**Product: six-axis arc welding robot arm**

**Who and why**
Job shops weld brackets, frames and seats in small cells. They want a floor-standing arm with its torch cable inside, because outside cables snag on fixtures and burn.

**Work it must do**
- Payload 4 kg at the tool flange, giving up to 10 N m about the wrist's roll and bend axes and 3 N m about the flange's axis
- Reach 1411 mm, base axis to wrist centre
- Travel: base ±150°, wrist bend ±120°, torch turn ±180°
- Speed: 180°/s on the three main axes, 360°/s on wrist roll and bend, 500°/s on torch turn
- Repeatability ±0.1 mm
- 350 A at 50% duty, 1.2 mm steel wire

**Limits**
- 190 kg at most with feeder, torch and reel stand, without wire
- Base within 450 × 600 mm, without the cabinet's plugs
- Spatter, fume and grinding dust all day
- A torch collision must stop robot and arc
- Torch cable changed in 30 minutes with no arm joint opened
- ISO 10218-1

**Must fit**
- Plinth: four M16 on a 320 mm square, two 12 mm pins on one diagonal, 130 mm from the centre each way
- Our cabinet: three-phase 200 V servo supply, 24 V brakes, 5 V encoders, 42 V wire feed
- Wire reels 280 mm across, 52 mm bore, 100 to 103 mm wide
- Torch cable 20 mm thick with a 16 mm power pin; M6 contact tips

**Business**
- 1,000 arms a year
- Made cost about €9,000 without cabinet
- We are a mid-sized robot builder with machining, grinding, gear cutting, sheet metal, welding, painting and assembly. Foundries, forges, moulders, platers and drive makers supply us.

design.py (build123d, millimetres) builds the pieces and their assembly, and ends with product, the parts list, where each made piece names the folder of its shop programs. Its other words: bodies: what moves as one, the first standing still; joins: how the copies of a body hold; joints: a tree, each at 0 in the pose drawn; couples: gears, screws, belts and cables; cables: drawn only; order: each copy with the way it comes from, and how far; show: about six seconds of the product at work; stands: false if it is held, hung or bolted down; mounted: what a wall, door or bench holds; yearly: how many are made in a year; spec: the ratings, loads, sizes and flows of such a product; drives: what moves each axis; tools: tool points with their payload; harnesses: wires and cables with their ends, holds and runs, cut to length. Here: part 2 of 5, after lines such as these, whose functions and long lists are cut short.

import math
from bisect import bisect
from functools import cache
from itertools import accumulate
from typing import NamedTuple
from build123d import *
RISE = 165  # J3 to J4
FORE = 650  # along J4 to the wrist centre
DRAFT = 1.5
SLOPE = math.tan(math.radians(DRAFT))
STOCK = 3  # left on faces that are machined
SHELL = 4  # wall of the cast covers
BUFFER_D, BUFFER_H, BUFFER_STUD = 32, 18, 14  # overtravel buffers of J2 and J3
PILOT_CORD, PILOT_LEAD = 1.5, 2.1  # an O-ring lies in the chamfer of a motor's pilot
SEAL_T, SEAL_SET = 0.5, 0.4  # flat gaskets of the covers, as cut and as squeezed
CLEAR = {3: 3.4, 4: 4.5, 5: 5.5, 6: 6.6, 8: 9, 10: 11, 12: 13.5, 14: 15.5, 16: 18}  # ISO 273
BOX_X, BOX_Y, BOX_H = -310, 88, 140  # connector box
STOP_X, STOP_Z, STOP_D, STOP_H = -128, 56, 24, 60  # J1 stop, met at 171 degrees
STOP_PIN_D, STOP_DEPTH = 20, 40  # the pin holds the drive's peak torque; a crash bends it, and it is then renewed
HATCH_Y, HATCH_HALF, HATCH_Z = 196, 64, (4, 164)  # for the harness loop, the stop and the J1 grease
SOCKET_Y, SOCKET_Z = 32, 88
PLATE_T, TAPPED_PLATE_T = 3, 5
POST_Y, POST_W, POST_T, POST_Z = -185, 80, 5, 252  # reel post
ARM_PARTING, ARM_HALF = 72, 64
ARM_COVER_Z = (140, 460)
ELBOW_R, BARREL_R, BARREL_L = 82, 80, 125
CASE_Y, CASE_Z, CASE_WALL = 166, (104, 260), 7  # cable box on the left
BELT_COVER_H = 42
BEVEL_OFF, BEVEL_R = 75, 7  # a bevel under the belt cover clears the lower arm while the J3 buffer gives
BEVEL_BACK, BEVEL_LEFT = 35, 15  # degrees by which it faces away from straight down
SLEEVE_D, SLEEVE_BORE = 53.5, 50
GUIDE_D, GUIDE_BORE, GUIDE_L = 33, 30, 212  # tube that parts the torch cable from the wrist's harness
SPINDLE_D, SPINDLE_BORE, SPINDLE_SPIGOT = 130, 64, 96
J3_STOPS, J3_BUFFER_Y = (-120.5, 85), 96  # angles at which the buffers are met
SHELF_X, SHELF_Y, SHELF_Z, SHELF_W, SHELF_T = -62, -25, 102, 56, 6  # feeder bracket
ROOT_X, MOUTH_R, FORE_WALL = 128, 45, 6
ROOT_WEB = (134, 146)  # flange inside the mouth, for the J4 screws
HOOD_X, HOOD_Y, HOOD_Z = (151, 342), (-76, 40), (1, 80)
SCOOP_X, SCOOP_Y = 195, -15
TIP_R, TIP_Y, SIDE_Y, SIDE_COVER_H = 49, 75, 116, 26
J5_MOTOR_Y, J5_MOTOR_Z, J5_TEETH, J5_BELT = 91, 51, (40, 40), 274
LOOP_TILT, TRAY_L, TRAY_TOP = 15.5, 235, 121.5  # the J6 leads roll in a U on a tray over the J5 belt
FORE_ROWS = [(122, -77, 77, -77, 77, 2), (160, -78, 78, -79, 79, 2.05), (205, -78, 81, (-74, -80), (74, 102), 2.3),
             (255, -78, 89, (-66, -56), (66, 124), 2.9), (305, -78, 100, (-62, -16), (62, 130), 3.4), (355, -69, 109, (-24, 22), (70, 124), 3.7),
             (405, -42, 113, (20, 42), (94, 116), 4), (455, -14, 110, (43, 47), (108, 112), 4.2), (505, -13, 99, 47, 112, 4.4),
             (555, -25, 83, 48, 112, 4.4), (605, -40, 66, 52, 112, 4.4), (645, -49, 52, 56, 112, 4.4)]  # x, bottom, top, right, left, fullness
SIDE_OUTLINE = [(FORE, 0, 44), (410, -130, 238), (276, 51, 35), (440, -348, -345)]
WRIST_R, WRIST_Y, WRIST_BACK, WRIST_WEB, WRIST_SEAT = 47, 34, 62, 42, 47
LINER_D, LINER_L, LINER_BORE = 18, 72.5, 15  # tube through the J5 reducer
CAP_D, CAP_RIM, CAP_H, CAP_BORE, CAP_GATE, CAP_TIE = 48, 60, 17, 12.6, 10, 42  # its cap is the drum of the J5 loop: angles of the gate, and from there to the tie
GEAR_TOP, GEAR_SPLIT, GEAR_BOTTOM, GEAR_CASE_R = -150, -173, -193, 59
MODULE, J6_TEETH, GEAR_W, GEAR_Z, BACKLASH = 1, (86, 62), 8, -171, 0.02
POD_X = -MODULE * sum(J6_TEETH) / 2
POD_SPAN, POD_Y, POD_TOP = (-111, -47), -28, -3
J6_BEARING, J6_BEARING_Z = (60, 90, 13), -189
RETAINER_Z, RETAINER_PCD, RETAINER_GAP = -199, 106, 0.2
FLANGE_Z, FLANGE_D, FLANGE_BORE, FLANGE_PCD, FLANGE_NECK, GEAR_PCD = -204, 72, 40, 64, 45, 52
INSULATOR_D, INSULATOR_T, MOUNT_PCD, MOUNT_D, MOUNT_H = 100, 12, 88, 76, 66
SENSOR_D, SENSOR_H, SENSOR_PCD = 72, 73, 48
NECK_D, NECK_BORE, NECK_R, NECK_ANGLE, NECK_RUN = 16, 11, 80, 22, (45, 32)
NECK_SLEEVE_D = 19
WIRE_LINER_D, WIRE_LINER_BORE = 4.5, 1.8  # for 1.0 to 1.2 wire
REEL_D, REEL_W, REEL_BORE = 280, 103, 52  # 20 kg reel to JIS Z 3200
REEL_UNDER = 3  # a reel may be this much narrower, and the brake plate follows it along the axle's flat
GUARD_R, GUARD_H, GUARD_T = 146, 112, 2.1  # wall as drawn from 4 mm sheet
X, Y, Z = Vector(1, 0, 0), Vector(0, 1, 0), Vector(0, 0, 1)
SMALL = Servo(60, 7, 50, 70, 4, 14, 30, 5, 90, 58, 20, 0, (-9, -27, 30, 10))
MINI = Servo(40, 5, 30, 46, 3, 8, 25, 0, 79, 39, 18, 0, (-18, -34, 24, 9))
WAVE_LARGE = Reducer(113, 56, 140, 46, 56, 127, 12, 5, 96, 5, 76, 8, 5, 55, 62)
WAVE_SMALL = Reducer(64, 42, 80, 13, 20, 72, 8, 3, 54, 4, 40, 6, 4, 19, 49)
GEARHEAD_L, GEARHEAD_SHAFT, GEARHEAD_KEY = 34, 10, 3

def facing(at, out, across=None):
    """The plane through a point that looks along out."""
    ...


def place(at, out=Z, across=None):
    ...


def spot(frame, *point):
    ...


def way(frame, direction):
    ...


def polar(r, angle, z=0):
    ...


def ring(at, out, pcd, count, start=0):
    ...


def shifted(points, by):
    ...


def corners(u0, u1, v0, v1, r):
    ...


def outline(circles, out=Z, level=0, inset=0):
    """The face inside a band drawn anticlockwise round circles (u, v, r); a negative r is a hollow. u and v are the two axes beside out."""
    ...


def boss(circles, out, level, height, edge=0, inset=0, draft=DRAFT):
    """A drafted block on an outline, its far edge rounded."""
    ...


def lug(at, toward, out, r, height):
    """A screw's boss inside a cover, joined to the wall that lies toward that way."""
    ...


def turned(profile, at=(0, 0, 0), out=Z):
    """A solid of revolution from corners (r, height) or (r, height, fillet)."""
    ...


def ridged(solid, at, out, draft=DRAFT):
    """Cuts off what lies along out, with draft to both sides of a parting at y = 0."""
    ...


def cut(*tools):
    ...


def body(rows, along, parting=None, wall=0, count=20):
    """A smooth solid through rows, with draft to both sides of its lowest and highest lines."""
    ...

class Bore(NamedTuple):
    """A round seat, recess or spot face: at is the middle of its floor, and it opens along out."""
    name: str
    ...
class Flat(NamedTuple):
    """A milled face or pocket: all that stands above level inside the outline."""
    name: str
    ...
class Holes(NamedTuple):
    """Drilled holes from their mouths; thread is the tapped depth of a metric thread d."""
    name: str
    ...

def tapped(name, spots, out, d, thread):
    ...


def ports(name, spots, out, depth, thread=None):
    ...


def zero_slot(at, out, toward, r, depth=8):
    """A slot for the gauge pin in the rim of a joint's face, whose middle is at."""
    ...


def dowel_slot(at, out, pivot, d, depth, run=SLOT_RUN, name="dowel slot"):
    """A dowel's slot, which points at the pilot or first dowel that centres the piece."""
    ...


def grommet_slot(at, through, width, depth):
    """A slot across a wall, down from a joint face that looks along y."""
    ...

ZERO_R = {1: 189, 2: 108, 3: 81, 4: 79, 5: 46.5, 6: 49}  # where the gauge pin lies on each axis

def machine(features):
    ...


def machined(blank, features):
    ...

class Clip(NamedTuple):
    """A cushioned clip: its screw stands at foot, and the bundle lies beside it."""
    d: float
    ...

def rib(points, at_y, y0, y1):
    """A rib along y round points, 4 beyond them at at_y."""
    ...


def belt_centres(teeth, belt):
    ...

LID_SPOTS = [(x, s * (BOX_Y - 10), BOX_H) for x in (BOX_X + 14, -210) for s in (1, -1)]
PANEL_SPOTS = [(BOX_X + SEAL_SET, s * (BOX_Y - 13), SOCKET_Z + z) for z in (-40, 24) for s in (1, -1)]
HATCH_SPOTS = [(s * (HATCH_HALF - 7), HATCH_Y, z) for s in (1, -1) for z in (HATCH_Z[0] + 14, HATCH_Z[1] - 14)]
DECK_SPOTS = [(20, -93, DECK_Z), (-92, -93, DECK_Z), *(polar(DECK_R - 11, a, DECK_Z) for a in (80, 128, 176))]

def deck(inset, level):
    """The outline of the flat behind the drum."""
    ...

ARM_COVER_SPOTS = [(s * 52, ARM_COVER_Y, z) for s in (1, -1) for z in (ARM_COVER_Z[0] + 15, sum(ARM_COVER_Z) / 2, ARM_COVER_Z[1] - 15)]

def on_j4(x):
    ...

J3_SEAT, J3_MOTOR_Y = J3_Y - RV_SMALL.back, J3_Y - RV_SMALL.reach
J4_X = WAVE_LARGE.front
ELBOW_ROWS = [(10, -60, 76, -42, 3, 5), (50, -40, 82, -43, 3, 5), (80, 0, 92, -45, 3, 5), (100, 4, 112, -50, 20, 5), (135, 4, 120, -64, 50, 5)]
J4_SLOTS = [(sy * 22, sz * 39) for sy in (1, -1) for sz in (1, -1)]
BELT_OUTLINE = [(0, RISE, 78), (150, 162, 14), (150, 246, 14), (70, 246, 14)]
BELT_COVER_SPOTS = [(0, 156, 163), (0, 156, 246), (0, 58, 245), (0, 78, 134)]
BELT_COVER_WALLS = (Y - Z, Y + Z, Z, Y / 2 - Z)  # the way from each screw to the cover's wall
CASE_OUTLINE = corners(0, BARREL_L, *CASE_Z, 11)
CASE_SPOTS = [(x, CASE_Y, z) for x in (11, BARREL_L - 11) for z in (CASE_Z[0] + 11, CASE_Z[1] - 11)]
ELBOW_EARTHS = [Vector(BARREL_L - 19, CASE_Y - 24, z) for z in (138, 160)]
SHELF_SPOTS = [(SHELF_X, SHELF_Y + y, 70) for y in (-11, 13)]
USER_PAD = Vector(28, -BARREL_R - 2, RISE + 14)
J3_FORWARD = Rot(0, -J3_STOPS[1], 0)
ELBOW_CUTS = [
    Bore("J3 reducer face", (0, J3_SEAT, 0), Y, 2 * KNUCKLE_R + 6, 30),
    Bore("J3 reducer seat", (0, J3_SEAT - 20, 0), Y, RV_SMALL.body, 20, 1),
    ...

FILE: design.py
@cache
def elbow_skin():
    with BuildPart() as skin:
        add(turned([(0, J3_MOTOR_Y - STOCK), (ELBOW_R - 2, J3_MOTOR_Y - STOCK, 10), (ELBOW_R, 0), (ELBOW_R - 0.2, J3_SEAT + STOCK), (0, J3_SEAT + STOCK)], out=Y))
        add(body(ELBOW_ROWS, Z, parting=0, count=14))
        barrel = turned([(0, -8), (BARREL_R, -8), (BARREL_R, BARREL_L + 8), (0, BARREL_L + 8)], on_j4(0), X)
        add(ridged(ridged(barrel, on_j4(-5.8), -X), on_j4(BARREL_L + 5.8), X))
        box = boss(corners(-5.5, BARREL_L + 5.5, CASE_Z[0] - 4, CASE_Z[1] + 4, 16), Y, 0, CASE_Y + STOCK)
        add(box.split(Plane((0, 0, RISE + BARREL_R - 2), z_dir=(0, -1, 3)), Keep.BOTTOM))
        for side, height in ((Y, J3_SEAT + STOCK), (-Y, 46)):  # seat of the feeder bracket
            add(boss(corners(SHELF_X - STOCK, 20, 30, 84, 4), side, 0, height))
        add(boss(corners(USER_PAD.X - 24, USER_PAD.X + 24, USER_PAD.Z - 28, USER_PAD.Z + 28, 7), -Y, -55, 29))
        add(boss([(68, 56, 6), (80, 118, 6)], -Y, -30, 26, 3))  # rib on the web
        add(boss(corners(-5.5, 30, 86, 120, 5), Y, 0, J3_BUFFER_Y + 18))  # ribs behind the buffers
        seat = [spot(J3_FORWARD, ARM_HALF + BUFFER_H + 4, 0, z) for z in (-66, -94)]
        add(rib([*seat, Vector(102, 0, 104), Vector(72, 0, 104)], J3_BUFFER_Y, 0, J3_BUFFER_Y + 18))
    return skin.part


def elbow_rooms():
    with BuildPart() as case:
        add(boss(corners(10, BARREL_L - 9, CASE_Z[0] + CASE_WALL, CASE_Z[1] - CASE_WALL, 10), -Y, CASE_Y + 10, CASE_Y + 10 - 62, 5))
        cut(turned([(0, 0), (BARREL_R - 1, 0), (BARREL_R - 1, BARREL_L), (0, BARREL_L)], on_j4(0), X))
        for x, _, z in CASE_SPOTS:
            cut(turned([(0, 50), (11, 50), (7.5, CASE_Y + 12), (0, CASE_Y + 12)], (x, 0, z), Y))
        for p in ELBOW_EARTHS:
            cut(lug(p - Y, X, -Y, 7, 85))
    return [turned([(0, -35), (53.5, -35), (53.5, 32), (69, 40, 4), (69, BARREL_L + 35), (0, BARREL_L + 35)], on_j4(0), X),
            turned([(0, J3_MOTOR_Y - 30), (43.5, J3_MOTOR_Y - 30), (44.5, J3_MOTOR_Y - STOCK), (44.5, J3_SEAT - 17),
                    (59, J3_SEAT - 17, 3), (59, J3_SEAT + STOCK), (58, 30), (0, 30)], out=Y),
            case.part]


ELBOW_CUTS += [Flat("bracket seat", corners(-70, 30, 56, 110, 11), -X, SHELF_X), tapped("bracket screws", SHELF_SPOTS, -X, 8, 17)]


def make_elbow():
    with BuildPart() as elbow:
        add(elbow_skin())
        cut(*elbow_rooms())
        machine(ELBOW_CUTS)
    return elbow.part


SLEEVE_PCD, SLEEVE_COLLAR = 70, 4
SLEEVE_SPOTS = ring(on_j4(-BELT_COVER_H), X, SLEEVE_PCD, 3, 60)
REAR_CLIP = Clip(13, Vector(-BELT_COVER_H, 58, 179.5), -X, -Z)
BELT_COVER_CUTS = [
    Flat("joint face", corners(-110, 200, 55, 295, 11), X, -SEAL_SET),
    Holes("screw holes", BELT_COVER_SPOTS, X, CLEAR[4], 28),
    Flat("sleeve face", corners(-60, 100, RISE - 60, RISE + 60, 11), -X, -BELT_COVER_H),
    Bore("sleeve seat", on_j4(9 - BELT_COVER_H), -X, SLEEVE_D, 9, 0.5),
    Holes("counterbores", shifted(BELT_COVER_SPOTS, -X * BELT_COVER_H), -X, 8, BELT_COVER_H - 27),
    Holes("sleeve screws", SLEEVE_SPOTS, -X, 4, 8, 8),
    Holes("clip screw", [REAR_CLIP.foot], -X, 5, 8, 8),
]


def sleeve_opening():
    return turned([(0, -7), (24, -7), (23, 25), (0, 25)], on_j4(-BELT_COVER_H), -X)


def belt_cover_body(inset=0):
    inward = way(Rot(BEVEL_LEFT, BEVEL_BACK, 0), Z)
    bevel = Plane(on_j4(0) - inward * (BEVEL_OFF - inset), z_dir=inward)
    with BuildPart(mode=Mode.PRIVATE) as body:
        add(boss(BELT_OUTLINE, -X, 2, BELT_COVER_H - inset - 1, 12 - inset, inset))
        split(bisect_by=bevel)
        fillet(body.faces().filter_by(bevel).edges(), BEVEL_R - inset)
    return body.part


def belt_cover_skin():
    with BuildPart() as room:
        add(belt_cover_body(SHELL))
        for p, wall in zip(BELT_COVER_SPOTS, BELT_COVER_WALLS):
            cut(lug(p, wall, -X, 6.5, BELT_COVER_H))
    with BuildPart() as cover:
        add(belt_cover_body())
        add(boss([(0, RISE, 44), (70, RISE, 19)], -X, 6 - BELT_COVER_H, 8))
        cut(room.part)
        cut(sleeve_opening())
    return cover.part


def make_belt_cover():
    return machined(belt_cover_skin(), BELT_COVER_CUTS)


# ================================================================ forearm
J5_Y = TIP_Y - WAVE_SMALL.back
J5_CENTRES = belt_centres(J5_TEETH, J5_BELT)
J5_MOTOR = Vector(FORE - math.sqrt(J5_CENTRES ** 2 - J5_MOTOR_Z ** 2), J5_MOTOR_Y, J5_MOTOR_Z)
J5_SLOTS = [(31, 0), (-42, 0)]
J5_PLATE = [J5_MOTOR + X * x for x, _ in J5_SLOTS]
J5_CASE = ring((FORE, TIP_Y, 0), Y, WAVE_SMALL.pcd, WAVE_SMALL.screws)
ROOT_SPOTS = ring((ROOT_WEB[0], 0, 0), X, WAVE_LARGE.out_pcd, WAVE_LARGE.out_screws)
J4_DOWEL_ANGLE = 180 / WAVE_LARGE.out_screws
ROOT_SCREW_FACE = Bore("screw face", (ROOT_WEB[1], 0, 0), X, 2 * MOUTH_R - 2, 6)
ROOT_PAD_Y, CHEEK_SPOT = -81, Vector(564, TIP_Y + 2, 21)
SIDE_SPOTS = [(x, SIDE_Y, z) for x, z in ((268, 24), (268, 78), (400, 101), (320, 18), (560, 65), (603, -26), (624, 46))]
HOOD_SPOTS = [(x, HOOD_Y[1], z) for x, z in ((178, 69), (243, 69))]
HOOD_CLIP = Clip(8, Vector(226, HOOD_Y[1], 51), -Y, -Z)
BEAM_PAD_Y = 96
BEAM_CLIPS = [Clip(6, Vector(x, BEAM_PAD_Y, 88), Y, -Z) for x in (360, 460)]
HOOD_EARTH, BEAM_EARTH = Vector(254, HOOD_Y[1], 37), Vector(419, BEAM_PAD_Y, 93)
BEAM_PADS = [*(clip.foot for clip in BEAM_CLIPS), BEAM_EARTH]
LOOP_AT = Pos(FORE, 0, 0) * Rot(0, LOOP_TILT, 0)
TRAY_SPOTS = [spot(LOOP_AT, x, SIDE_Y, 32) for x in (-125, -72, -175)]
TRAY_CLIP = Clip(6, TRAY_SPOTS[0] + Y * (TRAY_TOP - SIDE_Y), Y, way(LOOP_AT, -Z))
FORE_CUTS = [
    Bore("root face", (ROOT_X, 0, 0), -X, 190, 9),
    Bore("spindle register", (ROOT_WEB[0], 0, 0), -X, SPINDLE_SPIGOT, ROOT_WEB[0] - ROOT_X, 0.8),
    Bore("cable way", (ROOT_WEB[1] + STOCK + 1, 0, 0), -X, SPINDLE_BORE, ROOT_WEB[1] - ROOT_WEB[0] + STOCK + 1),
    ROOT_SCREW_FACE,
    zero_slot((ROOT_X, 0, 0), -X, -Y, ZERO_R[4]),
    Holes("J4 output screws", ROOT_SPOTS, -X, CLEAR[5], ROOT_WEB[1] - ROOT_WEB[0] + 1),
    dowel_slot(ring((ROOT_WEB[0], 0, 0), X, WAVE_LARGE.out_pcd, 1, J4_DOWEL_ANGLE)[0], -X, (ROOT_WEB[0], 0, 0), 4, 7),
    Flat("cover seat", corners(220, 720, -70, 135, 11), Y, SIDE_Y),
    Flat("motor plate seat", [(J5_MOTOR.X + x, J5_MOTOR_Z, 23.5) for x in (20, -29)], Y, J5_MOTOR_Y, SIDE_Y - J5_MOTOR_Y),
    Flat("motor window", corners(J5_MOTOR.X - 35, J5_MOTOR.X + 24, J5_MOTOR_Z - 22, J5_MOTOR_Z + 22, 10.5), Y, HOOD_Y[1] - 4, SIDE_Y - HOOD_Y[1] + 4),
    tapped("motor plate screws", J5_PLATE, Y, 4, 10),
    tapped("cover screws", SIDE_SPOTS, Y, 4, 10),
    *[Bore("pad", p, Y, 18, SIDE_Y - BEAM_PAD_Y) for p in BEAM_PADS],
    tapped("clip and earth screws", BEAM_PADS, Y, 5, 10),
    tapped("tray screws", TRAY_SPOTS, Y, 5, 12),
    Flat("hood seat", corners(HOOD_X[0] - 0.5, 420, 0.5, 130, 11), -Y, HOOD_Y[1], 4),
    Bore("J5 reducer face", (FORE, TIP_Y, 0), -Y, 112, 9),
    Bore("J5 reducer seat", (FORE, TIP_Y + 23, 0), -Y, WAVE_SMALL.body, 23, 0.5),
    tapped("J5 reducer screws", J5_CASE, -Y, 3, 8),
    zero_slot((FORE, TIP_Y, 0), -Y, X, ZERO_R[5]),
    tapped("hood screws", HOOD_SPOTS, -Y, 5, 12),
    tapped("clip and earth screws", [HOOD_CLIP.foot, HOOD_EARTH], -Y, 5, 10),
    tapped("pad holes", [(140, ROOT_PAD_Y, z) for z in (-9, 15)], -Y, 5, 8),
    ports("belt gauge port", [CHEEK_SPOT], -Y, 12),
    tapped("user hole", [(141, 0, -77.3)], -Z, 8, 12),
    tapped("user holes", [(x, 87, z) for x, z in ((612, 63.5), (642, 53))], Z, 5, 5),
]


@cache
def forearm_body():
    tip = [(FORE + TIP_R * math.cos(math.radians(a)), -TIP_R * math.sin(math.radians(a)), TIP_R * math.sin(math.radians(a)), 56, 112, 4.4) for a in (70, 55, 40, 25, 12)]
    with BuildPart() as beam:
        add(body(FORE_ROWS + tip, X, count=44))
        add(boss(SIDE_OUTLINE, Y, 80, SIDE_Y + STOCK - 80, inset=-1))
        add(boss(corners(*HOOD_X, 20, HOOD_Z[1], 14), Y, HOOD_Y[1] - 6, 26, 10))  # wall behind the hood
    return ridged(beam.part, (ROOT_X - STOCK - 2, 0, 0), -X)


def forearm_reliefs(wall=0):
    """The open way of the torch cable, the hood's step, and the wrist's swing."""
    swing = [(560, -120, 10), (760, -120, 10), (760, 160, 10), (444, 160, 10), (520, 28, -30)]
    web = [(MOUTH_R, ROOT_WEB[0] - 2), (SPINDLE_BORE / 2 - 2, ROOT_WEB[0] - 2), (SPINDLE_BORE / 2 - 2, ROOT_WEB[1] + 2), (MOUTH_R, ROOT_WEB[1] + 2)]
    return [turned([(0, 95), (MOUTH_R + wall, 95), *web * (not wall), (MOUTH_R + wall, 380), (MOUTH_R - 6 + wall, 470), (0, 470)], out=X),
            boss(corners(HOOD_X[0] - 1, 520, -wall, 160, 11), -Y, HOOD_Y[1] - 2 + 2 * wall, 160, draft=-1.2),
            boss(corners(SCOOP_X - 10 * wall, 520, -140, 40, 11), -Y, SCOOP_Y + 2 * wall, 120, draft=-DRAFT),
            boss(swing, Y, 40, TIP_Y + 2 - 40 + wall, inset=-22 - wall, draft=30)]


@cache
def forearm_skin():
    with BuildPart() as skin:
        add(forearm_body())
        for relief in forearm_reliefs():
            cut(relief)
        add(turned([(0, TIP_Y - 2), (42, TIP_Y - 2), (42.5, TIP_Y + 8), (0, TIP_Y + 8)], (FORE, 0, 0), Y))
        add(boss(corners(ROOT_X - 2, HOOD_X[0] - 4, -18, 24, 4), -Y, -66, -66 - ROOT_PAD_Y))  # pad of the zero slot
    return skin.part


@cache
def forearm_room():
    with BuildPart() as room:
        add(body(FORE_ROWS[1:10], X, wall=FORE_WALL))
        for relief in forearm_reliefs(FORE_WALL):
            cut(relief)
        add(boss(SIDE_OUTLINE, Y, TIP_Y + 13, 55, inset=5.5))
        for x, _, z in SIDE_SPOTS + TRAY_SPOTS:
            cut(turned([(0, 40), (7, 40), (7, SIDE_Y + STOCK), (8, 150), (0, 150)], (x, 0, z), Y))
        for p in [*HOOD_SPOTS, HOOD_CLIP.foot, HOOD_EARTH]:
            cut(turned([(0, 0), (10, 0), (8, 18, 3), (0, 18)], p, Y))
        for x, y, z in BEAM_PADS:
            cut(boss([(x, z, 8), (x, z + 16, 8)], Y, 40, y + 2 - 40))
        for p in J5_PLATE:
            cut(turned([(0, -55), (11, -55), (9, 2), (0, 2)], p, Y))
    return room.part


def make_forearm():
    with BuildPart() as forearm:
        add(forearm_skin())
        cut(forearm_room())
        machine(FORE_CUTS)
    return forearm.part


SIDE_SEAT = SIDE_Y + 12
SIDE_COVER_CUTS = [
    Flat("joint face", corners(220, 720, -70, 135, 11), -Y, SIDE_Y),
    Holes("screw holes", SIDE_SPOTS, -Y, CLEAR[4], 13),
    Holes("counterbores", shifted(SIDE_SPOTS, Y * SIDE_COVER_H), Y, 8, SIDE_Y + SIDE_COVER_H - SIDE_SEAT),
]


def side_cover_skin():
    with BuildPart() as room:
        add(boss(SIDE_OUTLINE, Y, SIDE_Y - 2, SIDE_COVER_H + 2 - SHELL, 7, SHELL, 4))
        for p in SIDE_SPOTS:
            cut(turned([(0, -2), (7, -2), (8, SIDE_COVER_H), (0, SIDE_COVER_H)], p, Y))
    with BuildPart() as cover:
        add(boss(SIDE_OUTLINE, Y, SIDE_Y - 2, SIDE_COVER_H + 2, 11, draft=4))
        cut(room.part)
    return cover.part


def make_side_cover():
    return machined(side_cover_skin(), SIDE_COVER_CUTS)


HOOD_GRIP, HOOD_PLAY = 45, 1.5
HOOD_OUTLINE = corners(HOOD_X[0] + HOOD_PLAY, HOOD_X[1], HOOD_Z[0] + HOOD_PLAY, HOOD_Z[1], 14)
HOOD_FLOOR, HOOD_STEP = 24, (200, 52)  # the floor over the torch cable, and the corner of the recess in which the harness enters
HOOD_NOTCHES = [corners(110, 385, -40, HOOD_FLOOR, 24), corners(100, HOOD_STEP[0], -30, HOOD_STEP[1], 5)]
HOOD_ENTRY, HOOD_GROMMET = Vector(HOOD_STEP[0] + SHELL / 2, HOOD_Y[1], 39), (14, 14)
HOOD_CUTS = [
    Flat("joint face", corners(120, 370, -30, 115, 11), Y, HOOD_Y[1]),
    grommet_slot(HOOD_ENTRY, X, *HOOD_GROMMET),
    Holes("screw holes", HOOD_SPOTS, Y, 6, HOOD_GRIP + 0.5),
    Holes("counterbores", shifted(HOOD_SPOTS, Y * (HOOD_Y[0] - HOOD_Y[1])), -Y, 10, HOOD_Y[1] - HOOD_Y[0] - HOOD_GRIP),
]


def hood_notch(wall=0):
    """The ways of the torch cable and of the harness."""
    with BuildPart(mode=Mode.PRIVATE) as notch:
        for shape, depth, edge in zip(HOOD_NOTCHES, (76, 56), (16, 2)):
            add(boss(shape, -Y, HOOD_Y[1] + 2, depth + wall, edge + wall, -wall))
    return notch.part


def hood_skin():
    depth = HOOD_Y[1] - HOOD_Y[0] + 2
    with BuildPart() as room:
        add(boss(HOOD_OUTLINE, -Y, HOOD_Y[1] + 2, depth - SHELL, 6, SHELL))
        for x, y, z in HOOD_SPOTS:
            cut(boss([(x, z, 8.5), (x, z + 20, 8.5)], Y, HOOD_Y[0], depth))
        cut(hood_notch(SHELL))
    with BuildPart() as hood:
        add(boss(HOOD_OUTLINE, -Y, HOOD_Y[1] + 2, depth, 10))
        cut(room.part)
        cut(hood_notch())
    return hood.part


def make_hood():
    return machined(hood_skin(), HOOD_CUTS)


# ================================================================ wrist
J5_OUTPUT = ring((0, WRIST_SEAT, 0), Y, WAVE_SMALL.out_pcd, WAVE_SMALL.out_screws)
CAP_SPOTS = ring((0, WRIST_Y, 0), -Y, 66, 3, 30)
POD_SPOTS = [(POD_SPAN[0] + 8, WRIST_Y, z) for z in (-28, -128)]
HOOP_R, HOOP_Y, HOOP_Z, HOOP_D, HOOP_DEPTH = 30, -12, -52, 5, 12
HOOP_SPOTS, HOOP_SEAT = [(s * HOOP_R, WRIST_Y, HOOP_Z) for s in (1, -1)], HOOP_D + 0.2
FOOT_SPOTS = [(s * 33, 51, GEAR_TOP) for s in (1, -1)]
FOOT_DOWELS = [(s * 17, 54, GEAR_TOP) for s in (1, -1)]
LEAD_WAY = [(-14, -8, 7), (-64, -36, 7)]  # groove from the hub into the pod
POD_CLIP = Clip(6, Vector(POD_X - 25, WRIST_Y, -56), -Y, X)
WRIST_EARTH = Vector(POD_X - 26, WRIST_Y, -108)
WRIST_CUTS = [
    Flat("inner face", corners(-140, 80, -180, 80, 11), -Y, WRIST_Y),
    Bore("screw pocket", (0, WRIST_SEAT, 0), -Y, 52, WRIST_SEAT - WRIST_Y),
    Flat("lead groove", LEAD_WAY, -Y, WRIST_SEAT - 2, WRIST_SEAT - 2 - WRIST_Y),
    tapped("cap screws", CAP_SPOTS, -Y, 3, 8),
    Holes("clip and earth screws", [POD_CLIP.foot, WRIST_EARTH], -Y, 5, 10, 10),
    *[Flat(f"{side} pocket", corners(x - 11, x + 11, -128, -66, 8), -Y, WRIST_BACK - 8, WRIST_BACK - 8 - WRIST_Y) for side, x in (("front", 15), ("rear", -15))],
    Holes("pod screws", POD_SPOTS, -Y, CLEAR[4], WRIST_WEB - WRIST_Y + 1),
    Holes("hoop hole", HOOP_SPOTS[:1], -Y, HOOP_SEAT, HOOP_DEPTH),
    dowel_slot(HOOP_SPOTS[1], -Y, HOOP_SPOTS[0], HOOP_SEAT, HOOP_DEPTH - 0.5, 0.5, "hoop slot"),
    Holes("J5 output screws", J5_OUTPUT, -Y, CLEAR[4], 12),
    Bore("hub face", (0, TIP_Y - 2, 0), Y, 2 * WRIST_R + 24, 9),
    Bore("reducer room", (0, J5_Y + 3, 0), Y, WAVE_SMALL.flange + 4, TIP_Y - J5_Y - 5),
    Bore("J5 output seat", (0, J5_Y, 0), Y, WAVE_SMALL.output, 3, 0.5),
    Bore("liner seat", (0, WRIST_SEAT - 1, 0), Y, LINER_D, J5_Y - WRIST_SEAT + 1, 0.3),
    zero_slot((0, TIP_Y - 2, 0), Y, X, ZERO_R[5]),
    dowel_slot(ring((0, J5_Y, 0), -Y, WAVE_SMALL.out_pcd, 1, 180 / WAVE_SMALL.out_screws)[0], Y, (0, J5_Y, 0), 4, 6.5),
    Flat("foot", corners(-140, 80, 10, 90, 11), -Z, GEAR_TOP),
    tapped("gear case screws", FOOT_SPOTS, -Z, 6, 16),
    Holes("dowel", FOOT_DOWELS[:1], -Z, 4, 7, reamed=True),
    dowel_slot(FOOT_DOWELS[1], -Z, FOOT_DOWELS[0], 4, 7),
]


def wrist_skin():
    low, foot = WRIST_Y - 2, GEAR_TOP - STOCK
    with BuildPart() as skin:
        add(boss([(0, 0, 43), (-128, -85, -95), (-39, foot + 4, 4), (39, foot + 4, 4), (128, -85, -95)], Y, low, WRIST_BACK - low, 2.5))
        add(boss(corners(POD_SPAN[0], 0, foot + 0.5, POD_TOP, 12), Y, low, WRIST_WEB - low, 3))
        add(boss([(x, z, r + 7) for x, z, r in LEAD_WAY], Y, low, WRIST_SEAT + 3 - low, 4))
        add(turned([(0, low), (WRIST_R + 1, low), (WRIST_R, TIP_Y), (40, TIP_Y), (39, J5_Y + 5, 3), (0, J5_Y + 5)], out=Y))
        cut(turned([(0, J5_Y + 5), (36, J5_Y + 5), (38, TIP_Y), (0, TIP_Y)], out=Y))
    return skin.part


def make_wrist_arm():
    return machined(wrist_skin(), WRIST_CUTS)


POD_FOAM, POD_GAP = 3, 2  # a foam seal lies between the pod's mouth and the gear case
POD_OUTLINE = corners(*POD_SPAN, GEAR_TOP - 40, POD_TOP, 14)
POD_MOUTH = Plane((0, WRIST_Y, GEAR_TOP - 2), z_dir=(0, SLOPE, 1))
POD_CUTS = [
    Flat("joint face", corners(-140, -20, -180, 30, 11), Y, WRIST_Y),
    tapped("screw holes", POD_SPOTS, Y, 4, 10),
    Flat("mouth", corners(-140, -20, -60, 70, 11), -Z, GEAR_TOP + POD_GAP),
]


def pod_skin():
    shape, depth = POD_OUTLINE, WRIST_Y + 2 - POD_Y
    with BuildPart() as room:
        add(boss(shape, -Y, WRIST_Y + 2, depth - SHELL, 7, SHELL))
        for p in POD_SPOTS:
            cut(lug(p, -X, -Y, 5, depth))
    with BuildPart() as pod:
        add(boss(shape, -Y, WRIST_Y + 2, depth, 11))
        cut(room.part)
        split(bisect_by=POD_MOUTH)
    return pod.part


def make_pod():
    return machined(pod_skin(), POD_CUTS)


# ================================================================ J6 gear case, milled from plate
# Bearing housing and gearhead are bolted to it metal on metal; a film of liquid gasket seals the split and the gearhead's screws
GEAR_OUTLINE = [(0, 0, GEAR_CASE_R), (34, 52, 10), (-34, 52, 10), (-99, 30, 12), (-99, -27, 12)]
GEAR_DECK = GEAR_TOP - 9
RETAINER_SPOTS = ring((0, 0, 0), Z, RETAINER_PCD, 6, 30)
TAIL_SPOTS = [Vector(-102, 32, 0), Vector(-102, -29, 0)]
SPLIT_DOWELS = [(RETAINER_PCD / 2, 0, GEAR_SPLIT), (-64, -38, GEAR_SPLIT)]
GEARHEAD_SPOTS = ring((POD_X, 0, GEAR_TOP), Z, MINI.pcd, 4, 45)
J6_PORTS = [ports("grease port", [polar(GEAR_CASE_R, angle, GEAR_DECK - 4)], polar(1, angle), 15) for angle in (258, 310)]  # inlet and vent
J6_DRAIN = ports("grease drain", [(POD_X - 12, 0, GEAR_BOTTOM)], -Z, 15, 10)
GEAR_CASE_CUTS = [
    Bore("gear room", (0, 0, GEAR_DECK), -Z, MODULE * J6_TEETH[0] + 5, GEAR_DECK - GEAR_SPLIT),
    Bore("pinion room", (POD_X, 0, GEAR_DECK), -Z, MODULE * J6_TEETH[1] + 5, GEAR_DECK - GEAR_SPLIT),
    Bore("seal seat", (0, 0, GEAR_DECK + 7), -Z, FLANGE_NECK + 10, 7, 0.5),
    Bore("neck hole", (0, 0, GEAR_TOP + 0.5), -Z, FLANGE_NECK + 2, 2.5),
    Bore("gearhead pilot", (POD_X, 0, GEAR_TOP + 0.5), -Z, MINI.pilot, 9.5, 0.3),
    Holes("counterbores", shifted(FOOT_SPOTS, Z * (GEAR_SPLIT - GEAR_TOP)), -Z, 11, 7),
    tapped("housing screws", shifted(RETAINER_SPOTS + TAIL_SPOTS, Z * GEAR_SPLIT), -Z, 4, 12),
    Holes("dowels", SPLIT_DOWELS, -Z, 4, 7, reamed=True),
    Holes("gearhead screws", GEARHEAD_SPOTS, Z, CLEAR[3], 10),
    Holes("wrist arm screws", FOOT_SPOTS, Z, CLEAR[6], 17),
    Holes("dowels", FOOT_DOWELS, Z, 4, 7, reamed=True),
    Bore("O-ring seat", (POD_X, 0, GEAR_TOP - 2.5), Z, MINI.pilot, 2.5, PILOT_LEAD),
    *J6_PORTS,
]
BEARING_HOUSING_CUTS = [
    Bore("bearing seat", (0, 0, J6_BEARING_Z + J6_BEARING[2]), -Z, J6_BEARING[1], J6_BEARING_Z + J6_BEARING[2] - GEAR_BOTTOM, PILOT_LEAD - RETAINER_GAP),
    Bore("shoulder", (0, 0, GEAR_SPLIT + 0.5), -Z, J6_BEARING[1] - 8, 3.5),
    Holes("screw holes", shifted(RETAINER_SPOTS + TAIL_SPOTS, Z * GEAR_BOTTOM), -Z, CLEAR[4], 21),
    Bore("grease pocket", (POD_X - 4, 0, GEAR_BOTTOM + 9), Z, 56, GEAR_SPLIT - GEAR_BOTTOM - 9),
    J6_DRAIN,
    Holes("dowel", SPLIT_DOWELS[:1], Z, 4, 7, reamed=True),
    dowel_slot(SPLIT_DOWELS[1], Z, SPLIT_DOWELS[0], 4, 7),
]


def make_gear_case():
    return machined(boss(GEAR_OUTLINE, Z, GEAR_SPLIT, GEAR_TOP - GEAR_SPLIT, draft=0), GEAR_CASE_CUTS)


def make_bearing_housing():
    return machined(boss(GEAR_OUTLINE, Z, GEAR_BOTTOM, GEAR_SPLIT - GEAR_BOTTOM, draft=0), BEARING_HOUSING_CUTS)


# ================================================================ turned pieces
class Round(NamedTuple):
    """A turned piece about z: its outside and its bore as (diameter, z), both from the lower end up."""
    outside: list
    inside: list
    holes: list = []

    def blank(self):
        inside = self.inside or [(0, self.outside[0][1]), (0, self.outside[-1][1])]
        return turned([(d / 2, z) for d, z in self.outside + inside[::-1]])


def barrel(d, z0, z1, low=0.5, high=0.5):
    """A diameter with a chamfer at either end; negative chamfers open a bore."""
    return [(d - 2 * low, z0)] * bool(low) + [(d, z0 + abs(low)), (d, z1 - abs(high))] + [(d - 2 * high, z1)] * bool(high)


SLIP = 0.04  # off a spigot that slides into an H7 seat
PRESS = 0.03  # on a pin that is pressed into one

STOP_PIN = Round(barrel(STOP_PIN_D + PRESS, -STOP_DEPTH, STOP_H, 1, 1), [], [tapped("puller thread", [(0, 0, STOP_H)], Z, 8, 12)])
SPINDLE_L, SPINDLE_PILOT, SEAL_LAND = ROOT_WEB[0] - J4_X, 4.5, (68, ROOT_X - J4_X - 1)
SPINDLE = Round(  # clamped between the J4 reducer and the forearm
    barrel(102, -SPINDLE_PILOT, SEAL_LAND[0] - 7, high=0) + [(SPINDLE_D - 5.5, SEAL_LAND[0] - 7)] + barrel(SPINDLE_D, *SEAL_LAND, 0)
    + barrel(SPINDLE_SPIGOT - SLIP, SEAL_LAND[1], SPINDLE_L, 0),
    barrel(WAVE_LARGE.output, -SPINDLE_PILOT, 0, -0.5, 0) + barrel(SPINDLE_BORE, 0, SPINDLE_L, 0, -1.5),
    [*(Holes("screw holes", ring((0, 0, z), Z, WAVE_LARGE.out_pcd, WAVE_LARGE.out_screws), out, 6, SPINDLE_L / 2 + 0.5) for z, out in ((0, -Z), (SPINDLE_L, Z))),
     dowel_slot(polar(WAVE_LARGE.out_pcd / 2, J4_DOWEL_ANGLE), -Z, (0, 0, 0), 4, 7),
     Holes("dowel", [polar(WAVE_LARGE.out_pcd / 2, J4_DOWEL_ANGLE, SPINDLE_L)], Z, 4, 7, reamed=True)])
SLEEVE_L = BELT_COVER_H + J4_X + 4
SLEEVE_HOLES = Holes("screw holes", ring((0, 0, -SLEEVE_COLLAR), Z, SLEEVE_PCD, 3, 60), -Z, CLEAR[4], 5)
SLEEVE = Round(
    barrel(82, -SLEEVE_COLLAR, 0, high=0) + barrel(SLEEVE_D - 0.1, 0, SLEEVE_L, 0), barrel(SLEEVE_BORE, -SLEEVE_COLLAR, SLEEVE_L, -3, -1), [SLEEVE_HOLES])
GUIDE_FLANGE = Round(  # the wrist's harness enters by its gap
    barrel(82, -SLEEVE_COLLAR, 0, high=0) + barrel(SLEEVE_BORE - 0.2, 0, 16, 0), barrel(GUIDE_D + 0.2, -SLEEVE_COLLAR, 16, -0.5, -0.5),
    [Flat("gap", corners(2, 52, -12, 12, 6), Z, -SLEEVE_COLLAR - 0.5, 21), SLEEVE_HOLES])
BELL_D, BELL_L, BELL_R = 42, 20, 50  # the torch cable leaves over this flare, which passes the J4 sleeve beside the harness
GUIDE_TUBE = Round(barrel(GUIDE_D, 0, GUIDE_L - 16, high=0) + barrel(BELL_D, GUIDE_L - 2, GUIDE_L, 0), barrel(GUIDE_BORE, 0, GUIDE_L, -0.5, 0))
LINER = Round(barrel(24, -2, 0, high=0) + barrel(LINER_D - SLIP, 0, 8.2, 0, 0.18) + barrel(LINER_D - 0.4, 8.2, LINER_L, 0, 0.2)[1:], barrel(LINER_BORE, -2, LINER_L, -1.5, -0.3))
LINER_CAP = Round(  # the J6 leads turn with it: they leave by its gate, are tied to its wall and wind on it
    barrel(LINER_BORE + 0.08, -14, 0, high=0) + barrel(CAP_RIM, 0, 2, 0, 0.5) + barrel(CAP_D, 2, CAP_H, 0),
    [*barrel(CAP_BORE, -14, -1.5, -0.3, 0), (14, 1), (18, 3), *barrel(CAP_D - 6, 3, CAP_H, 0, -0.5)],
    [Flat("gate", corners(10, 36, -11, 11, 5.5), Z, 3, CAP_H), Holes("tie holes", [polar(CAP_D / 2, CAP_TIE, z) for z in (5, 11)], polar(1, CAP_TIE), 3, 4)])
FLANGE_SPOTS = ring((0, 0, FLANGE_Z), Z, FLANGE_PCD, 6)
FLANGE_DOWEL = polar(FLANGE_PCD / 2, 30, FLANGE_Z)
GEAR_SPOTS = ring((0, 0, GEAR_Z), Z, GEAR_PCD, 8, 15)
FLANGE = Round(  # both ends taper at 15 degrees, for the seals' lips
    [(FLANGE_D - 2, FLANGE_Z)] + barrel(FLANGE_D, FLANGE_Z + 3.5, J6_BEARING_Z, 0, 0) + barrel(J6_BEARING[0], J6_BEARING_Z, GEAR_Z - 0.3, 0)
    + barrel(FLANGE_NECK, GEAR_Z - 0.3, GEAR_TOP - 2, 0, 0) + [(FLANGE_NECK - 2.6, GEAR_TOP + 3)],
    barrel(FLANGE_BORE, FLANGE_Z, GEAR_TOP + 3, -0.5, -0.5),
    [tapped("tool screws", FLANGE_SPOTS, -Z, 4, 8), Holes("tool dowel", [FLANGE_DOWEL], -Z, 4, 7, reamed=True),
     tapped("gear screws", shifted(GEAR_SPOTS, -Z * 0.3), Z, 3, 9)])
GEAR_HUB = GEAR_Z - J6_BEARING_Z - J6_BEARING[2]
RING_GEAR = Round(  # its hub clamps the bearing's inner ring
    barrel(70, -GEAR_HUB, 0, high=0) + barrel(MODULE * (J6_TEETH[0] + 2), 0, GEAR_W, 0, 0),
    barrel(J6_BEARING[0] + SLIP, -GEAR_HUB, 0, -0.5, 0) + barrel(FLANGE_NECK + 1, 0, GEAR_W, 0, 0),
    [Holes("screw holes", shifted(GEAR_SPOTS, Z * (GEAR_W - GEAR_Z)), Z, CLEAR[3], GEAR_W + 1)])
PINION = Round(barrel(MODULE * (J6_TEETH[1] + 2), 0, GEAR_W, 0, 0), barrel(GEARHEAD_SHAFT, 0, GEAR_W, 0, -0.3))
RETAINER_H = J6_BEARING_Z - RETAINER_Z
RETAINER_T = GEAR_BOTTOM - RETAINER_Z - RETAINER_GAP  # the screws clamp the bearing's outer ring, and an O-ring round the spigot shuts the gap
RETAINER = Round(
    barrel(2 * GEAR_CASE_R - 2, 0, RETAINER_T, high=0) + barrel(J6_BEARING[1] - 0.15, RETAINER_T, RETAINER_H, 0),
    barrel(FLANGE_D + 12, 0, 7, -0.5, 0) + barrel(80, 7, RETAINER_H, 0, 0),
    [Holes("screw holes", RETAINER_SPOTS, -Z, CLEAR[4], 7), zero_slot((0, 0, 0), -Z, X, ZERO_R[6], 3)])
MOUNT_Z = FLANGE_Z - INSULATOR_T
SENSOR_Z = MOUNT_Z - MOUNT_H
MOUNT_SPOTS = ring((0, 0, MOUNT_Z), Z, MOUNT_PCD, 4, 45)
SENSOR_SPOTS = ring((0, 0, SENSOR_Z), Z, SENSOR_PCD, 4, 45)
MOUNT_DOWEL, SENSOR_DOWEL = polar(MOUNT_PCD / 2, 180, MOUNT_Z), polar(SENSOR_PCD / 2, 180, SENSOR_Z)
INSULATOR = Round(  # keeps the welding current from the wrist's bearings
    barrel(60 - 0.1, MOUNT_Z - 3, MOUNT_Z, high=0) + barrel(INSULATOR_D, MOUNT_Z, FLANGE_Z) + barrel(FLANGE_BORE - 0.1, FLANGE_Z, FLANGE_Z + 3, 0),
    barrel(34, MOUNT_Z - 3, FLANGE_Z + 3, -0.5, -0.5),
    [Holes("screw holes", FLANGE_SPOTS, Z, CLEAR[4], 7), Holes("dowel", [FLANGE_DOWEL], Z, 4, 7, reamed=True),
     Holes("counterbores", shifted(FLANGE_SPOTS, -Z * (INSULATOR_T + 3)), -Z, 8, 9), Holes("mount screws", MOUNT_SPOTS, -Z, 5, 13, 13),
     Holes("mount dowel", [MOUNT_DOWEL], -Z, 4, 7, reamed=True), zero_slot((0, 0, FLANGE_Z), Z, X, ZERO_R[6], 5)])
MOUNT = Round(
    barrel(SENSOR_D, SENSOR_Z, SENSOR_Z + 8, 1, 0) + [(MOUNT_D, MOUNT_Z - 20), (MOUNT_D, MOUNT_Z - 6)] + barrel(INSULATOR_D, MOUNT_Z - 6, MOUNT_Z),
    barrel(38, SENSOR_Z, SENSOR_Z + 8, -0.5, 0) + barrel(60, SENSOR_Z + 8, MOUNT_Z, 0, -0.5),
    [Holes("flange screws", MOUNT_SPOTS, Z, CLEAR[5], 7), Holes("sensor screws", SENSOR_SPOTS, -Z, CLEAR[4], 9),
     Holes("dowel", [MOUNT_DOWEL], Z, 4, 8, reamed=True), Holes("sensor dowel", [SENSOR_DOWEL], -Z, 4, 10, reamed=True),
     Flat("window", corners(-20, 20, SENSOR_Z + 12, MOUNT_Z - 12, 8), X, 18, 22)])
# The torch hangs on the shock sensor's sprung nose alone. Body and neck are live; bush, collar and sleeve keep nose and nut dead.
TORCH_Z, HOLDER_D, HOLDER_THREAD, HOLDER_BORE, HOLDER_Z = SENSOR_Z - SENSOR_H, 44, 40, 34, (-46, -31, -28)
BODY_D, BODY_Z, BUSH_TOP, TORCH_SOCKET, COLLAR_T = 28, (-50, -14), -7, -38, 4
PIN_D, PIN_END, PIN_FLAT, PIN_SEAL_Z, CLAMP_Z, CLAMP_PORT = 16, -36, 7, -31, -22, 7  # the torch cable's power pin and its clamp screw
BODY_DOWEL, BUSH_DOWEL = polar(11, 180, BODY_Z[1]), polar(14, 90, BUSH_TOP)  # they clock the bent neck
TORCH_BODY = Round(
    barrel(BODY_D - SLIP, *BODY_Z),
    barrel(NECK_D + 0.1, BODY_Z[0], TORCH_SOCKET, -0.5, 0) + barrel(NECK_BORE, TORCH_SOCKET, PIN_END, 0, 0) + barrel(PIN_D, PIN_END, BODY_Z[1], 0, -0.6),
    [Holes("dowel", [BODY_DOWEL], Z, 3, 6, reamed=True), Holes("clamp screw", [(BODY_D / 2, 0, CLAMP_Z)], X, 6, 8, 8)])
BODY_BUSH = Round(
    barrel(HOLDER_BORE - SLIP, HOLDER_Z[0], BUSH_TOP), barrel(BODY_D, HOLDER_Z[0], BODY_Z[1], -0.5, 0) + barrel(PIN_D + 0.3, BODY_Z[1], BUSH_TOP, 0, -0.3),
    [*(dowel_slot((p.X, p.Y, BUSH_TOP), Z, (0, 0, BUSH_TOP), 3, depth, 0.3) for p, depth in ((BODY_DOWEL, BUSH_TOP - BODY_Z[1] + 0.5), (BUSH_DOWEL, 5.6))),
     Holes("clamp port", [(HOLDER_BORE / 2, 0, CLAMP_Z)], X, CLAMP_PORT, 5)])
NECK_COLLAR = Round(barrel(HOLDER_BORE, -COLLAR_T, 0, 0.3, 0.3), barrel(NECK_SLEEVE_D + 0.2, -COLLAR_T, 0, 0, 0))
NUT_Z = (-12, 21)
NECK_NUT = Round(
    barrel(HOLDER_D, *NUT_Z, 2, 0.5), barrel(NECK_SLEEVE_D + 4, NUT_Z[0], -COLLAR_T, -0.5, 0) + barrel(HOLDER_THREAD, -COLLAR_T, NUT_Z[1], 0, 0),
    [Flat("spanner flat", corners(-24, 24, -30, -COLLAR_T - 1.5, 8), side, 18 * side.X, 5) for side in (X, -X)])
BUSH_THREAD, NOZZLE_THREAD, NECK_THREAD, BUSH_Z, NOZZLE_Z, TIP_Z, TIP_STUD = 14, 20, 12, (2, 17), 5, 32, 6  # threads of 1 mm pitch
TIP_HOLDER = Round(  # it centres the liner on the tip, and the gas leaves by its cross holes
    barrel(NECK_THREAD, -9, -2.5, high=0) + barrel(10.6, -2.5, 0, 0, 0) + barrel(NECK_D, 0, BUSH_Z[0], 0, 0) + barrel(BUSH_THREAD, *BUSH_Z, 0) + barrel(12, BUSH_Z[1], TIP_Z, 0),
    barrel(7, -9, 21.4, -0.8, 0) + barrel(5, 22, 24, 0, 0) + barrel(6, 24, TIP_Z, 0, 0),
    [Holes("gas holes", [(6, 0, 19.5)], X, 3, 13), *(Flat("spanner flat", corners(-12, 12, 25, 42, 5.5), side, 5 * side.X, 2) for side in (X, -X))])
NOZZLE_BUSH = Round(  # insulates the nozzle
    barrel(23, BUSH_Z[0], NOZZLE_Z, high=0) + barrel(NOZZLE_THREAD, NOZZLE_Z, BUSH_Z[1], 0),
    barrel(BUSH_THREAD + 0.4, BUSH_Z[0], NOZZLE_Z, 0, 0) + barrel(BUSH_THREAD, NOZZLE_Z, BUSH_Z[1], 0, 0))
NOZZLE = Round(
    barrel(24, NOZZLE_Z, 34, high=0) + [(19, 56)],
    barrel(NOZZLE_THREAD + 0.4, NOZZLE_Z, 8, 0, 0) + barrel(NOZZLE_THREAD, 8, 18, 0, 0) + barrel(NOZZLE_THREAD - 1, 18, 23, 0, 0) + barrel(16, 23, 56, 0, 0))
AXLE_FLANGE, AXLE_THREAD, AXLE_FLAT, FELT_T, FELT_SET = 10, 36, 15, 3, 2.6
AXLE_SPOTS = ring((0, 0, 0), Z, 70, 4, 45)
AXLE_PILOT, AXLE_SLEEVE = 20, (17, 6.4, 3)  # DIN 7349 washers in the guard's holes take the screws' load
REEL_FACE = AXLE_FLANGE + REEL_W
AXLE_END = REEL_FACE + 24
REEL_AXLE = Round(
    barrel(AXLE_PILOT - SLIP, 0.5 - AXLE_SLEEVE[2] - POST_T, 0, high=0) + barrel(88, 0, AXLE_FLANGE)
    + barrel(REEL_BORE - 0.5, AXLE_FLANGE, REEL_FACE - 4, 0, 2) + barrel(AXLE_THREAD, REEL_FACE - 4, AXLE_END, 0, 1.5), [],
    [Holes("post screws", AXLE_SPOTS, -Z, 6, 11, 11), Flat("flat", corners(-22, 22, REEL_FACE - REEL_UNDER, AXLE_END + 10, 8), X, AXLE_FLAT, 4)])
REEL_NUT = Round(barrel(80, 0, 8, 0.5, 1) + barrel(54, 8, 18, 0, 2), barrel(AXLE_THREAD, 0, 18, 0, 0))


def make_round(piece):
    return machined(piece.blank(), piece.holes)


def make_stop_pin():
    return make_round(STOP_PIN)


def make_j4_spindle():
    return make_round(SPINDLE)


def make_j4_sleeve():
    return make_round(SLEEVE)


def make_guide_flange():
    return make_round(GUIDE_FLANGE)


def make_guide_tube():
    with BuildPart() as guide:
        add(GUIDE_TUBE.blank())
        with BuildSketch(Plane.XZ.shift_origin((0, 0, GUIDE_L - BELL_L))):
            Rectangle(BELL_D / 2, BELL_L, align=Align.MIN)
            with Locations((GUIDE_BORE / 2 + BELL_R, 0)):
                Circle(BELL_R, mode=Mode.SUBTRACT)
        revolve(axis=Axis.Z, mode=Mode.SUBTRACT)
    return guide.part


def make_j5_liner():
    return make_round(LINER)


def make_liner_cap():
    return make_round(LINER_CAP)


def make_flange():
    return make_round(FLANGE)


def make_retainer():
    return make_round(RETAINER)


def make_insulator():
    return make_round(INSULATOR)


def make_torch_mount():
    return make_round(MOUNT)


def make_torch_body():
    return make_round(TORCH_BODY)


def make_body_bush():
    return make_round(BODY_BUSH)


def make_neck_collar():
    return make_round(NECK_COLLAR)


def make_neck_nut():
    return make_round(NECK_NUT)


def make_tip_holder():
    return make_round(TIP_HOLDER)


def make_nozzle_bush():
    return make_round(NOZZLE_BUSH)


def make_nozzle():
    return make_round(NOZZLE)


def make_reel_axle():
    return make_round(REEL_AXLE)


def make_reel_nut():
    return make_round(REEL_NUT)


def toothed(teeth):
    """The outline of a 20 degree involute spur gear with a tooth on +x."""
    pitch_r = MODULE * teeth / 2
    base_r, radii = pitch_r * math.cos(math.radians(20)), (pitch_r - 1.25 * MODULE, pitch_r, pitch_r + MODULE)
    involute = lambda r: math.tan(math.acos(base_r / r)) - math.acos(base_r / r)
    half = lambda r: math.degrees((math.pi * MODULE / 2 - BACKLASH) / (2 * pitch_r) + involute(pitch_r) - involute(r))
    edges = []
    for k in range(teeth):
        up, down = ([polar(r, 360 * k / teeth + s * half(r)) for r in radii] for s in (-1, 1))
        edges += [Edge.make_three_point_arc(*up), Edge.make_line(up[2], down[2]), Edge.make_three_point_arc(*down[::-1]),
                  Edge.make_line(down[0], polar(radii[0], 360 * (k + 1) / teeth - half(radii[0])))]
    return Face(Wire(edges))


def make_ring_gear():
    with BuildPart() as gear:
        extrude(toothed(J6_TEETH[0]), amount=GEAR_W, dir=Z)
        add(Round(RING_GEAR.outside[:3], []).blank())
        cut(Round(RING_GEAR.inside, []).blank(), *RING_GEAR.holes[0].cutters())
    return gear.part


KEYWAY = GEARHEAD_SHAFT / 2 + 1.4  # DIN 6885, 3 x 3


def make_pinion():
    with BuildPart() as pinion:
        extrude(toothed(J6_TEETH[1]), amount=GEAR_W, dir=Z)
        cut(Round(PINION.inside, []).blank())
        Box(KEYWAY, GEARHEAD_KEY, GEAR_W, align=(Align.MIN, Align.CENTER, Align.MIN), mode=Mode.SUBTRACT)
    return pinion.part


# ================================================================ bent tube and rod, formed sheet
def along_neck(d, bore, top=0, beyond=0):
    """A tube on the neck's centre line, from top to beyond its end."""
    with BuildPart() as neck:
        with BuildLine(Plane.XZ):
            Line((0, top), (0, -NECK_RUN[0]))
            bend = CenterArc((-NECK_R, -NECK_RUN[0]), NECK_R, 0, -NECK_ANGLE)
            Line(bend @ 1, bend @ 1 + (bend % 1) * (NECK_RUN[1] + beyond))
        with BuildSketch(Plane.XY.offset(top)):
            Circle(d / 2)
            Circle(bore / 2, mode=Mode.SUBTRACT)
        sweep()
    return neck.part


def on_neck(angle):
    """The neck's section that far round its bend, looking toward the nozzle."""
    return Pos(-NECK_R, 0, -NECK_RUN[0]) * Rot(0, angle, 0) * place((NECK_R, 0, 0), -Z)


NECK_END = on_neck(NECK_ANGLE) * Pos(0, 0, NECK_RUN[1])


def make_neck():
    return machined(along_neck(NECK_D, NECK_BORE), [Holes("thread", [NECK_END.position], way(NECK_END, Z), NECK_THREAD, NECK_THREAD)])


def make_neck_sleeve():
    return along_neck(NECK_SLEEVE_D, NECK_D, BODY_Z[0] - TORCH_SOCKET, BUSH_Z[0])


LINER_SEAT_Z = PIN_END + 6


def make_neck_liner():
    """It guides the wire from its seat in the power pin to the back of the contact tip"""
    return along_neck(WIRE_LINER_D, WIRE_LINER_BORE, LINER_SEAT_Z - TORCH_SOCKET, TIP_Z - TIP_STUD)


HOOP_LEG = WRIST_Y - HOOP_Y + HOOP_DEPTH - 1


def make_hoop():
    with BuildPart() as hoop:
        with BuildLine():
            Line((HOOP_R, HOOP_LEG), (HOOP_R, 0))
            ThreePointArc((HOOP_R, 0), (0, -HOOP_R), (-HOOP_R, 0))
            Line((-HOOP_R, 0), (-HOOP_R, HOOP_LEG))
        with BuildSketch(facing((HOOP_R, HOOP_LEG, 0), -Y)):
            Circle(HOOP_D / 2)
        sweep()
    return hoop.part


GUARD_FLARE, GUARD_EDGE, GUARD_PORT_Z, GUARD_PAD_T = 6, 16, 66, 1.2
GUARD_PORT = Flat("wire port", corners(-34, 30, GUARD_PORT_Z - 12, GUARD_PORT_Z + 12, 11), -X, -130, 24)  # the wire leaves at a slant
GUARD_HOLES = [Holes("axle sleeves", AXLE_SPOTS, -Z, AXLE_SLEEVE[0] + 0.5, 3), Holes("axle pilot", [(0, 0, 0)], -Z, AXLE_PILOT + 2, 3)]


def guard_form(inset):
    return turned([(0, inset), (GUARD_R - inset, inset, GUARD_EDGE - inset), (GUARD_R + GUARD_FLARE - inset, GUARD_H), (0, GUARD_H)])


def make_reel_guard():
    with BuildPart() as guard:
        add(guard_form(0))
        cut(guard_form(GUARD_T))
        machine([GUARD_PORT, *GUARD_HOLES])
    return guard.part


# ================================================================ flat and bent sheet
def plate(circles, thickness, spots, screw, windows=(), slots=()):
    with BuildPart() as sheet:
        with BuildSketch():
            add(outline(circles) if isinstance(circles, list) else circles)
            with Locations(*spots):
                Circle(screw / 2, mode=Mode.SUBTRACT)
            for window in windows:
                add(window, mode=Mode.SUBTRACT)
            for at in slots:
                with Locations(at):
                    SlotOverall(CLEAR[4] + 5, CLEAR[4], mode=Mode.SUBTRACT)
        extrude(amount=thickness)
    return sheet.part


def disc(d):
    return Face(Wire.make_circle(d / 2))


COVER_T, GASKET_T = 1.5, 1.5
WASHER = {5: (10, 5.3, 1), 10: (20, 10.5, 2), 14: (28, 15, 2.5)}  # ISO 7089: outside, bore, thickness
GASKET_SET = WASHER[5][2]  # washers in the gasket's holes stop the cover
SOCKET_W, SOCKETS = 35, {"10B": (-SOCKET_Y, 65, 83), "6B": (SOCKET_Y, 52, 70)}  # bulkhead housings: place, length of the cut-out, pitch of the screws
SOCKET_HOLES = {size: [(sx * 16, sy * pitch / 2) for sx in (1, -1) for sy in (1, -1)] for size, (_, _, pitch) in SOCKETS.items()}
SOCKET_TAPS = Holes("socket screws", [(SOCKETS[size][0] + x, y, TAPPED_PLATE_T) for size in SOCKETS for x, y in SOCKET_HOLES[size]], Z, 4, 6, 6)
J4_MOTOR_TAPS = Holes("motor screws", ring((0, 0, TAPPED_PLATE_T), Z, SMALL.pcd, 4, 45), Z, SMALL.screw, 6, 6)
J5_MOTOR_TAPS = Holes("motor screws", ring((0, 0, PLATE_T), Z, MINI.pcd, 4, 45), Z, MINI.screw, 4, 4)
PANEL_OUTLINE = corners(4 - BOX_Y, BOX_Y - 4, -52, BOX_H - SOCKET_Z, 5)
LID_OUTLINE = corners(BOX_X - TAPPED_PLATE_T, -195, 1 - BOX_Y, BOX_Y - 1, 6)
HATCH_OUTLINE = corners(-HATCH_HALF, HATCH_HALF, *HATCH_Z, 8)


def make_connector_plate():
    windows = [outline(corners(y - SOCKET_W / 2, y + SOCKET_W / 2, -h / 2, h / 2, 2)) for y, h, _ in SOCKETS.values()]
    blank = plate(PANEL_OUTLINE, TAPPED_PLATE_T, [(y, z - SOCKET_Z) for _, y, z in PANEL_SPOTS], CLEAR[5], windows)
    return machined(blank, [SOCKET_TAPS])


def make_battery_lid():
    return plate(LID_OUTLINE, PLATE_T, [p[:2] for p in LID_SPOTS], CLEAR[4])


def make_base_hatch():
    return plate(HATCH_OUTLINE, PLATE_T, [(x, z) for x, _, z in HATCH_SPOTS], CLEAR[4])


def make_j1_gasket():
    return plate(deck(3, 0), GASKET_T, [tuple(p)[:2] for p in DECK_SPOTS], WASHER[5][0], [deck(19, 0)])


def gasket(face, opening, spots, screw, eye=7):
    """A cover's flat gasket: its joint face less the opening, with an eye round each screw"""
    spots = [(x, z) for x, _, z in spots]
    return plate(face, SEAL_T, spots, CLEAR[screw], [opening - [Pos(p) * disc(2 * eye) for p in spots]])


def make_elbow_gasket():
    return gasket(CASE_OUTLINE, outline(CASE_OUTLINE, inset=CASE_WALL + 1), CASE_SPOTS, 4)


def make_connector_gasket():
    return plate(PANEL_OUTLINE, SEAL_T, [(y, z - SOCKET_Z) for _, y, z in PANEL_SPOTS], CLEAR[5], [outline(corners(-62, 62, -45, 45, 11))])


def make_battery_gasket():
    """It also lies on the connector plate's upper edge"""
    opening = outline(corners(BOX_X + 12, -206, 10 - BOX_Y, BOX_Y - 10, 10))
    return gasket(LID_OUTLINE, opening, [(x, 0, y) for x, y, _ in LID_SPOTS], 4)


def make_hatch_gasket():
    opening = outline(corners(16 - HATCH_HALF, HATCH_HALF - 16, HATCH_Z[0] + 19, HATCH_Z[1] - 12, 11))
    return plate(HATCH_OUTLINE, SEAL_T, [(x, z) for x, _, z in HATCH_SPOTS], CLEAR[4], [opening])


def make_belt_gasket():
    """Its eyes reach the rim as the cover's lugs do"""
    ends = [(Vector(p), Vector(p) + wall.normalized() * 14) for p, wall in zip(BELT_COVER_SPOTS, BELT_COVER_WALLS)]
    eyes = [outline([(v.Y, v.Z, 6.5) for v in pair]) for pair in ends]
    return plate(BELT_OUTLINE, SEAL_T, [p[1:] for p in BELT_COVER_SPOTS], CLEAR[4], [outline(BELT_OUTLINE, inset=SHELL + 0.5) - eyes])


def make_side_gasket():
    return gasket(SIDE_OUTLINE, outline(SIDE_OUTLINE, inset=SHELL + 1), SIDE_SPOTS, 4)


def make_hood_gasket():
    face, opening = (outline(HOOD_OUTLINE, inset=wall) - [outline(notch, inset=-wall) for notch in HOOD_NOTCHES] for wall in (0, SHELL))
    return gasket(face, opening, HOOD_SPOTS, 5, 8)


def make_wrist_gasket():
    """It lies under both the hub cap and the pod, and bridges the lead groove between them"""
    with BuildSketch() as face:
        add(outline(POD_OUTLINE, inset=-0.5))
        add(outline(HUB_CAP_OUTLINE))
        split(bisect_by=facing((0, GEAR_TOP, 0), Y))
    return gasket(face.sketch, outline(POD_OUTLINE, inset=SHELL + 0.5), CAP_SPOTS + POD_SPOTS, 4, 5)


def make_pod_seal():
    mouth = corners(*POD_SPAN, POD_Y - SEAL_SET, WRIST_Y + 20, 11)
    with BuildPart() as seal:
        extrude(outline(mouth) - outline(mouth, inset=SHELL + 1.5), amount=POD_FOAM)
        split(bisect_by=facing((0, WRIST_Y - SEAL_T, 0), -Y))
    return seal.part


def make_guard_pad():
    """It holds the reel guard lightly against the post"""
    return plate(disc(48), GUARD_PAD_T, [(0, 0)], AXLE_PILOT + 0.5)


def make_loop_tray():
    """The floor of the J5 loop, forked round the pulley; the leads come up through its notch"""
    along = Pos(FORE, 0) * Rot(0, 0, -LOOP_TILT)
    windows = [along * outline(corners(*box, 4)) for box in ((0, 90, -90, 90), (-500, -TRAY_L, -200, 200), (-117, -92, 12, 60))]
    windows += [along * disc(CAP_RIM + 2), *(Pos(x, z) * disc(18) for x, _, z in SIDE_SPOTS)]
    return plate(outline(SIDE_OUTLINE, inset=SHELL + 1.5), COVER_T, [(x, z) for x, _, z in TRAY_SPOTS], CLEAR[5], windows)


def make_arm_cover():
    return plate(corners(-58, 58, *ARM_COVER_Z, 8), COVER_T, [(x, z) for x, _, z in ARM_COVER_SPOTS], CLEAR[4])


def make_elbow_lid():
    return plate(CASE_OUTLINE, PLATE_T, [(x, z) for x, _, z in CASE_SPOTS], CLEAR[4])


HUB_CAP_OUTLINE = [(0, 0, WRIST_R - 1), *((POD_SPAN[1] + 4.2, z, 4) for z in (-12, -37))]  # its tongue covers the lead groove as far as the pod


def make_hub_cap():
    return plate(HUB_CAP_OUTLINE, COVER_T, [(p.X, p.Z) for p in CAP_SPOTS], CLEAR[3])


def make_j4_motor_plate():  # its slots set the belt's tension
    return machined(plate(corners(-34, 34, -45, 45, 6), TAPPED_PLATE_T, [(0, 0)], SMALL.pilot + 0.3, slots=J4_SLOTS), [J4_MOTOR_TAPS])
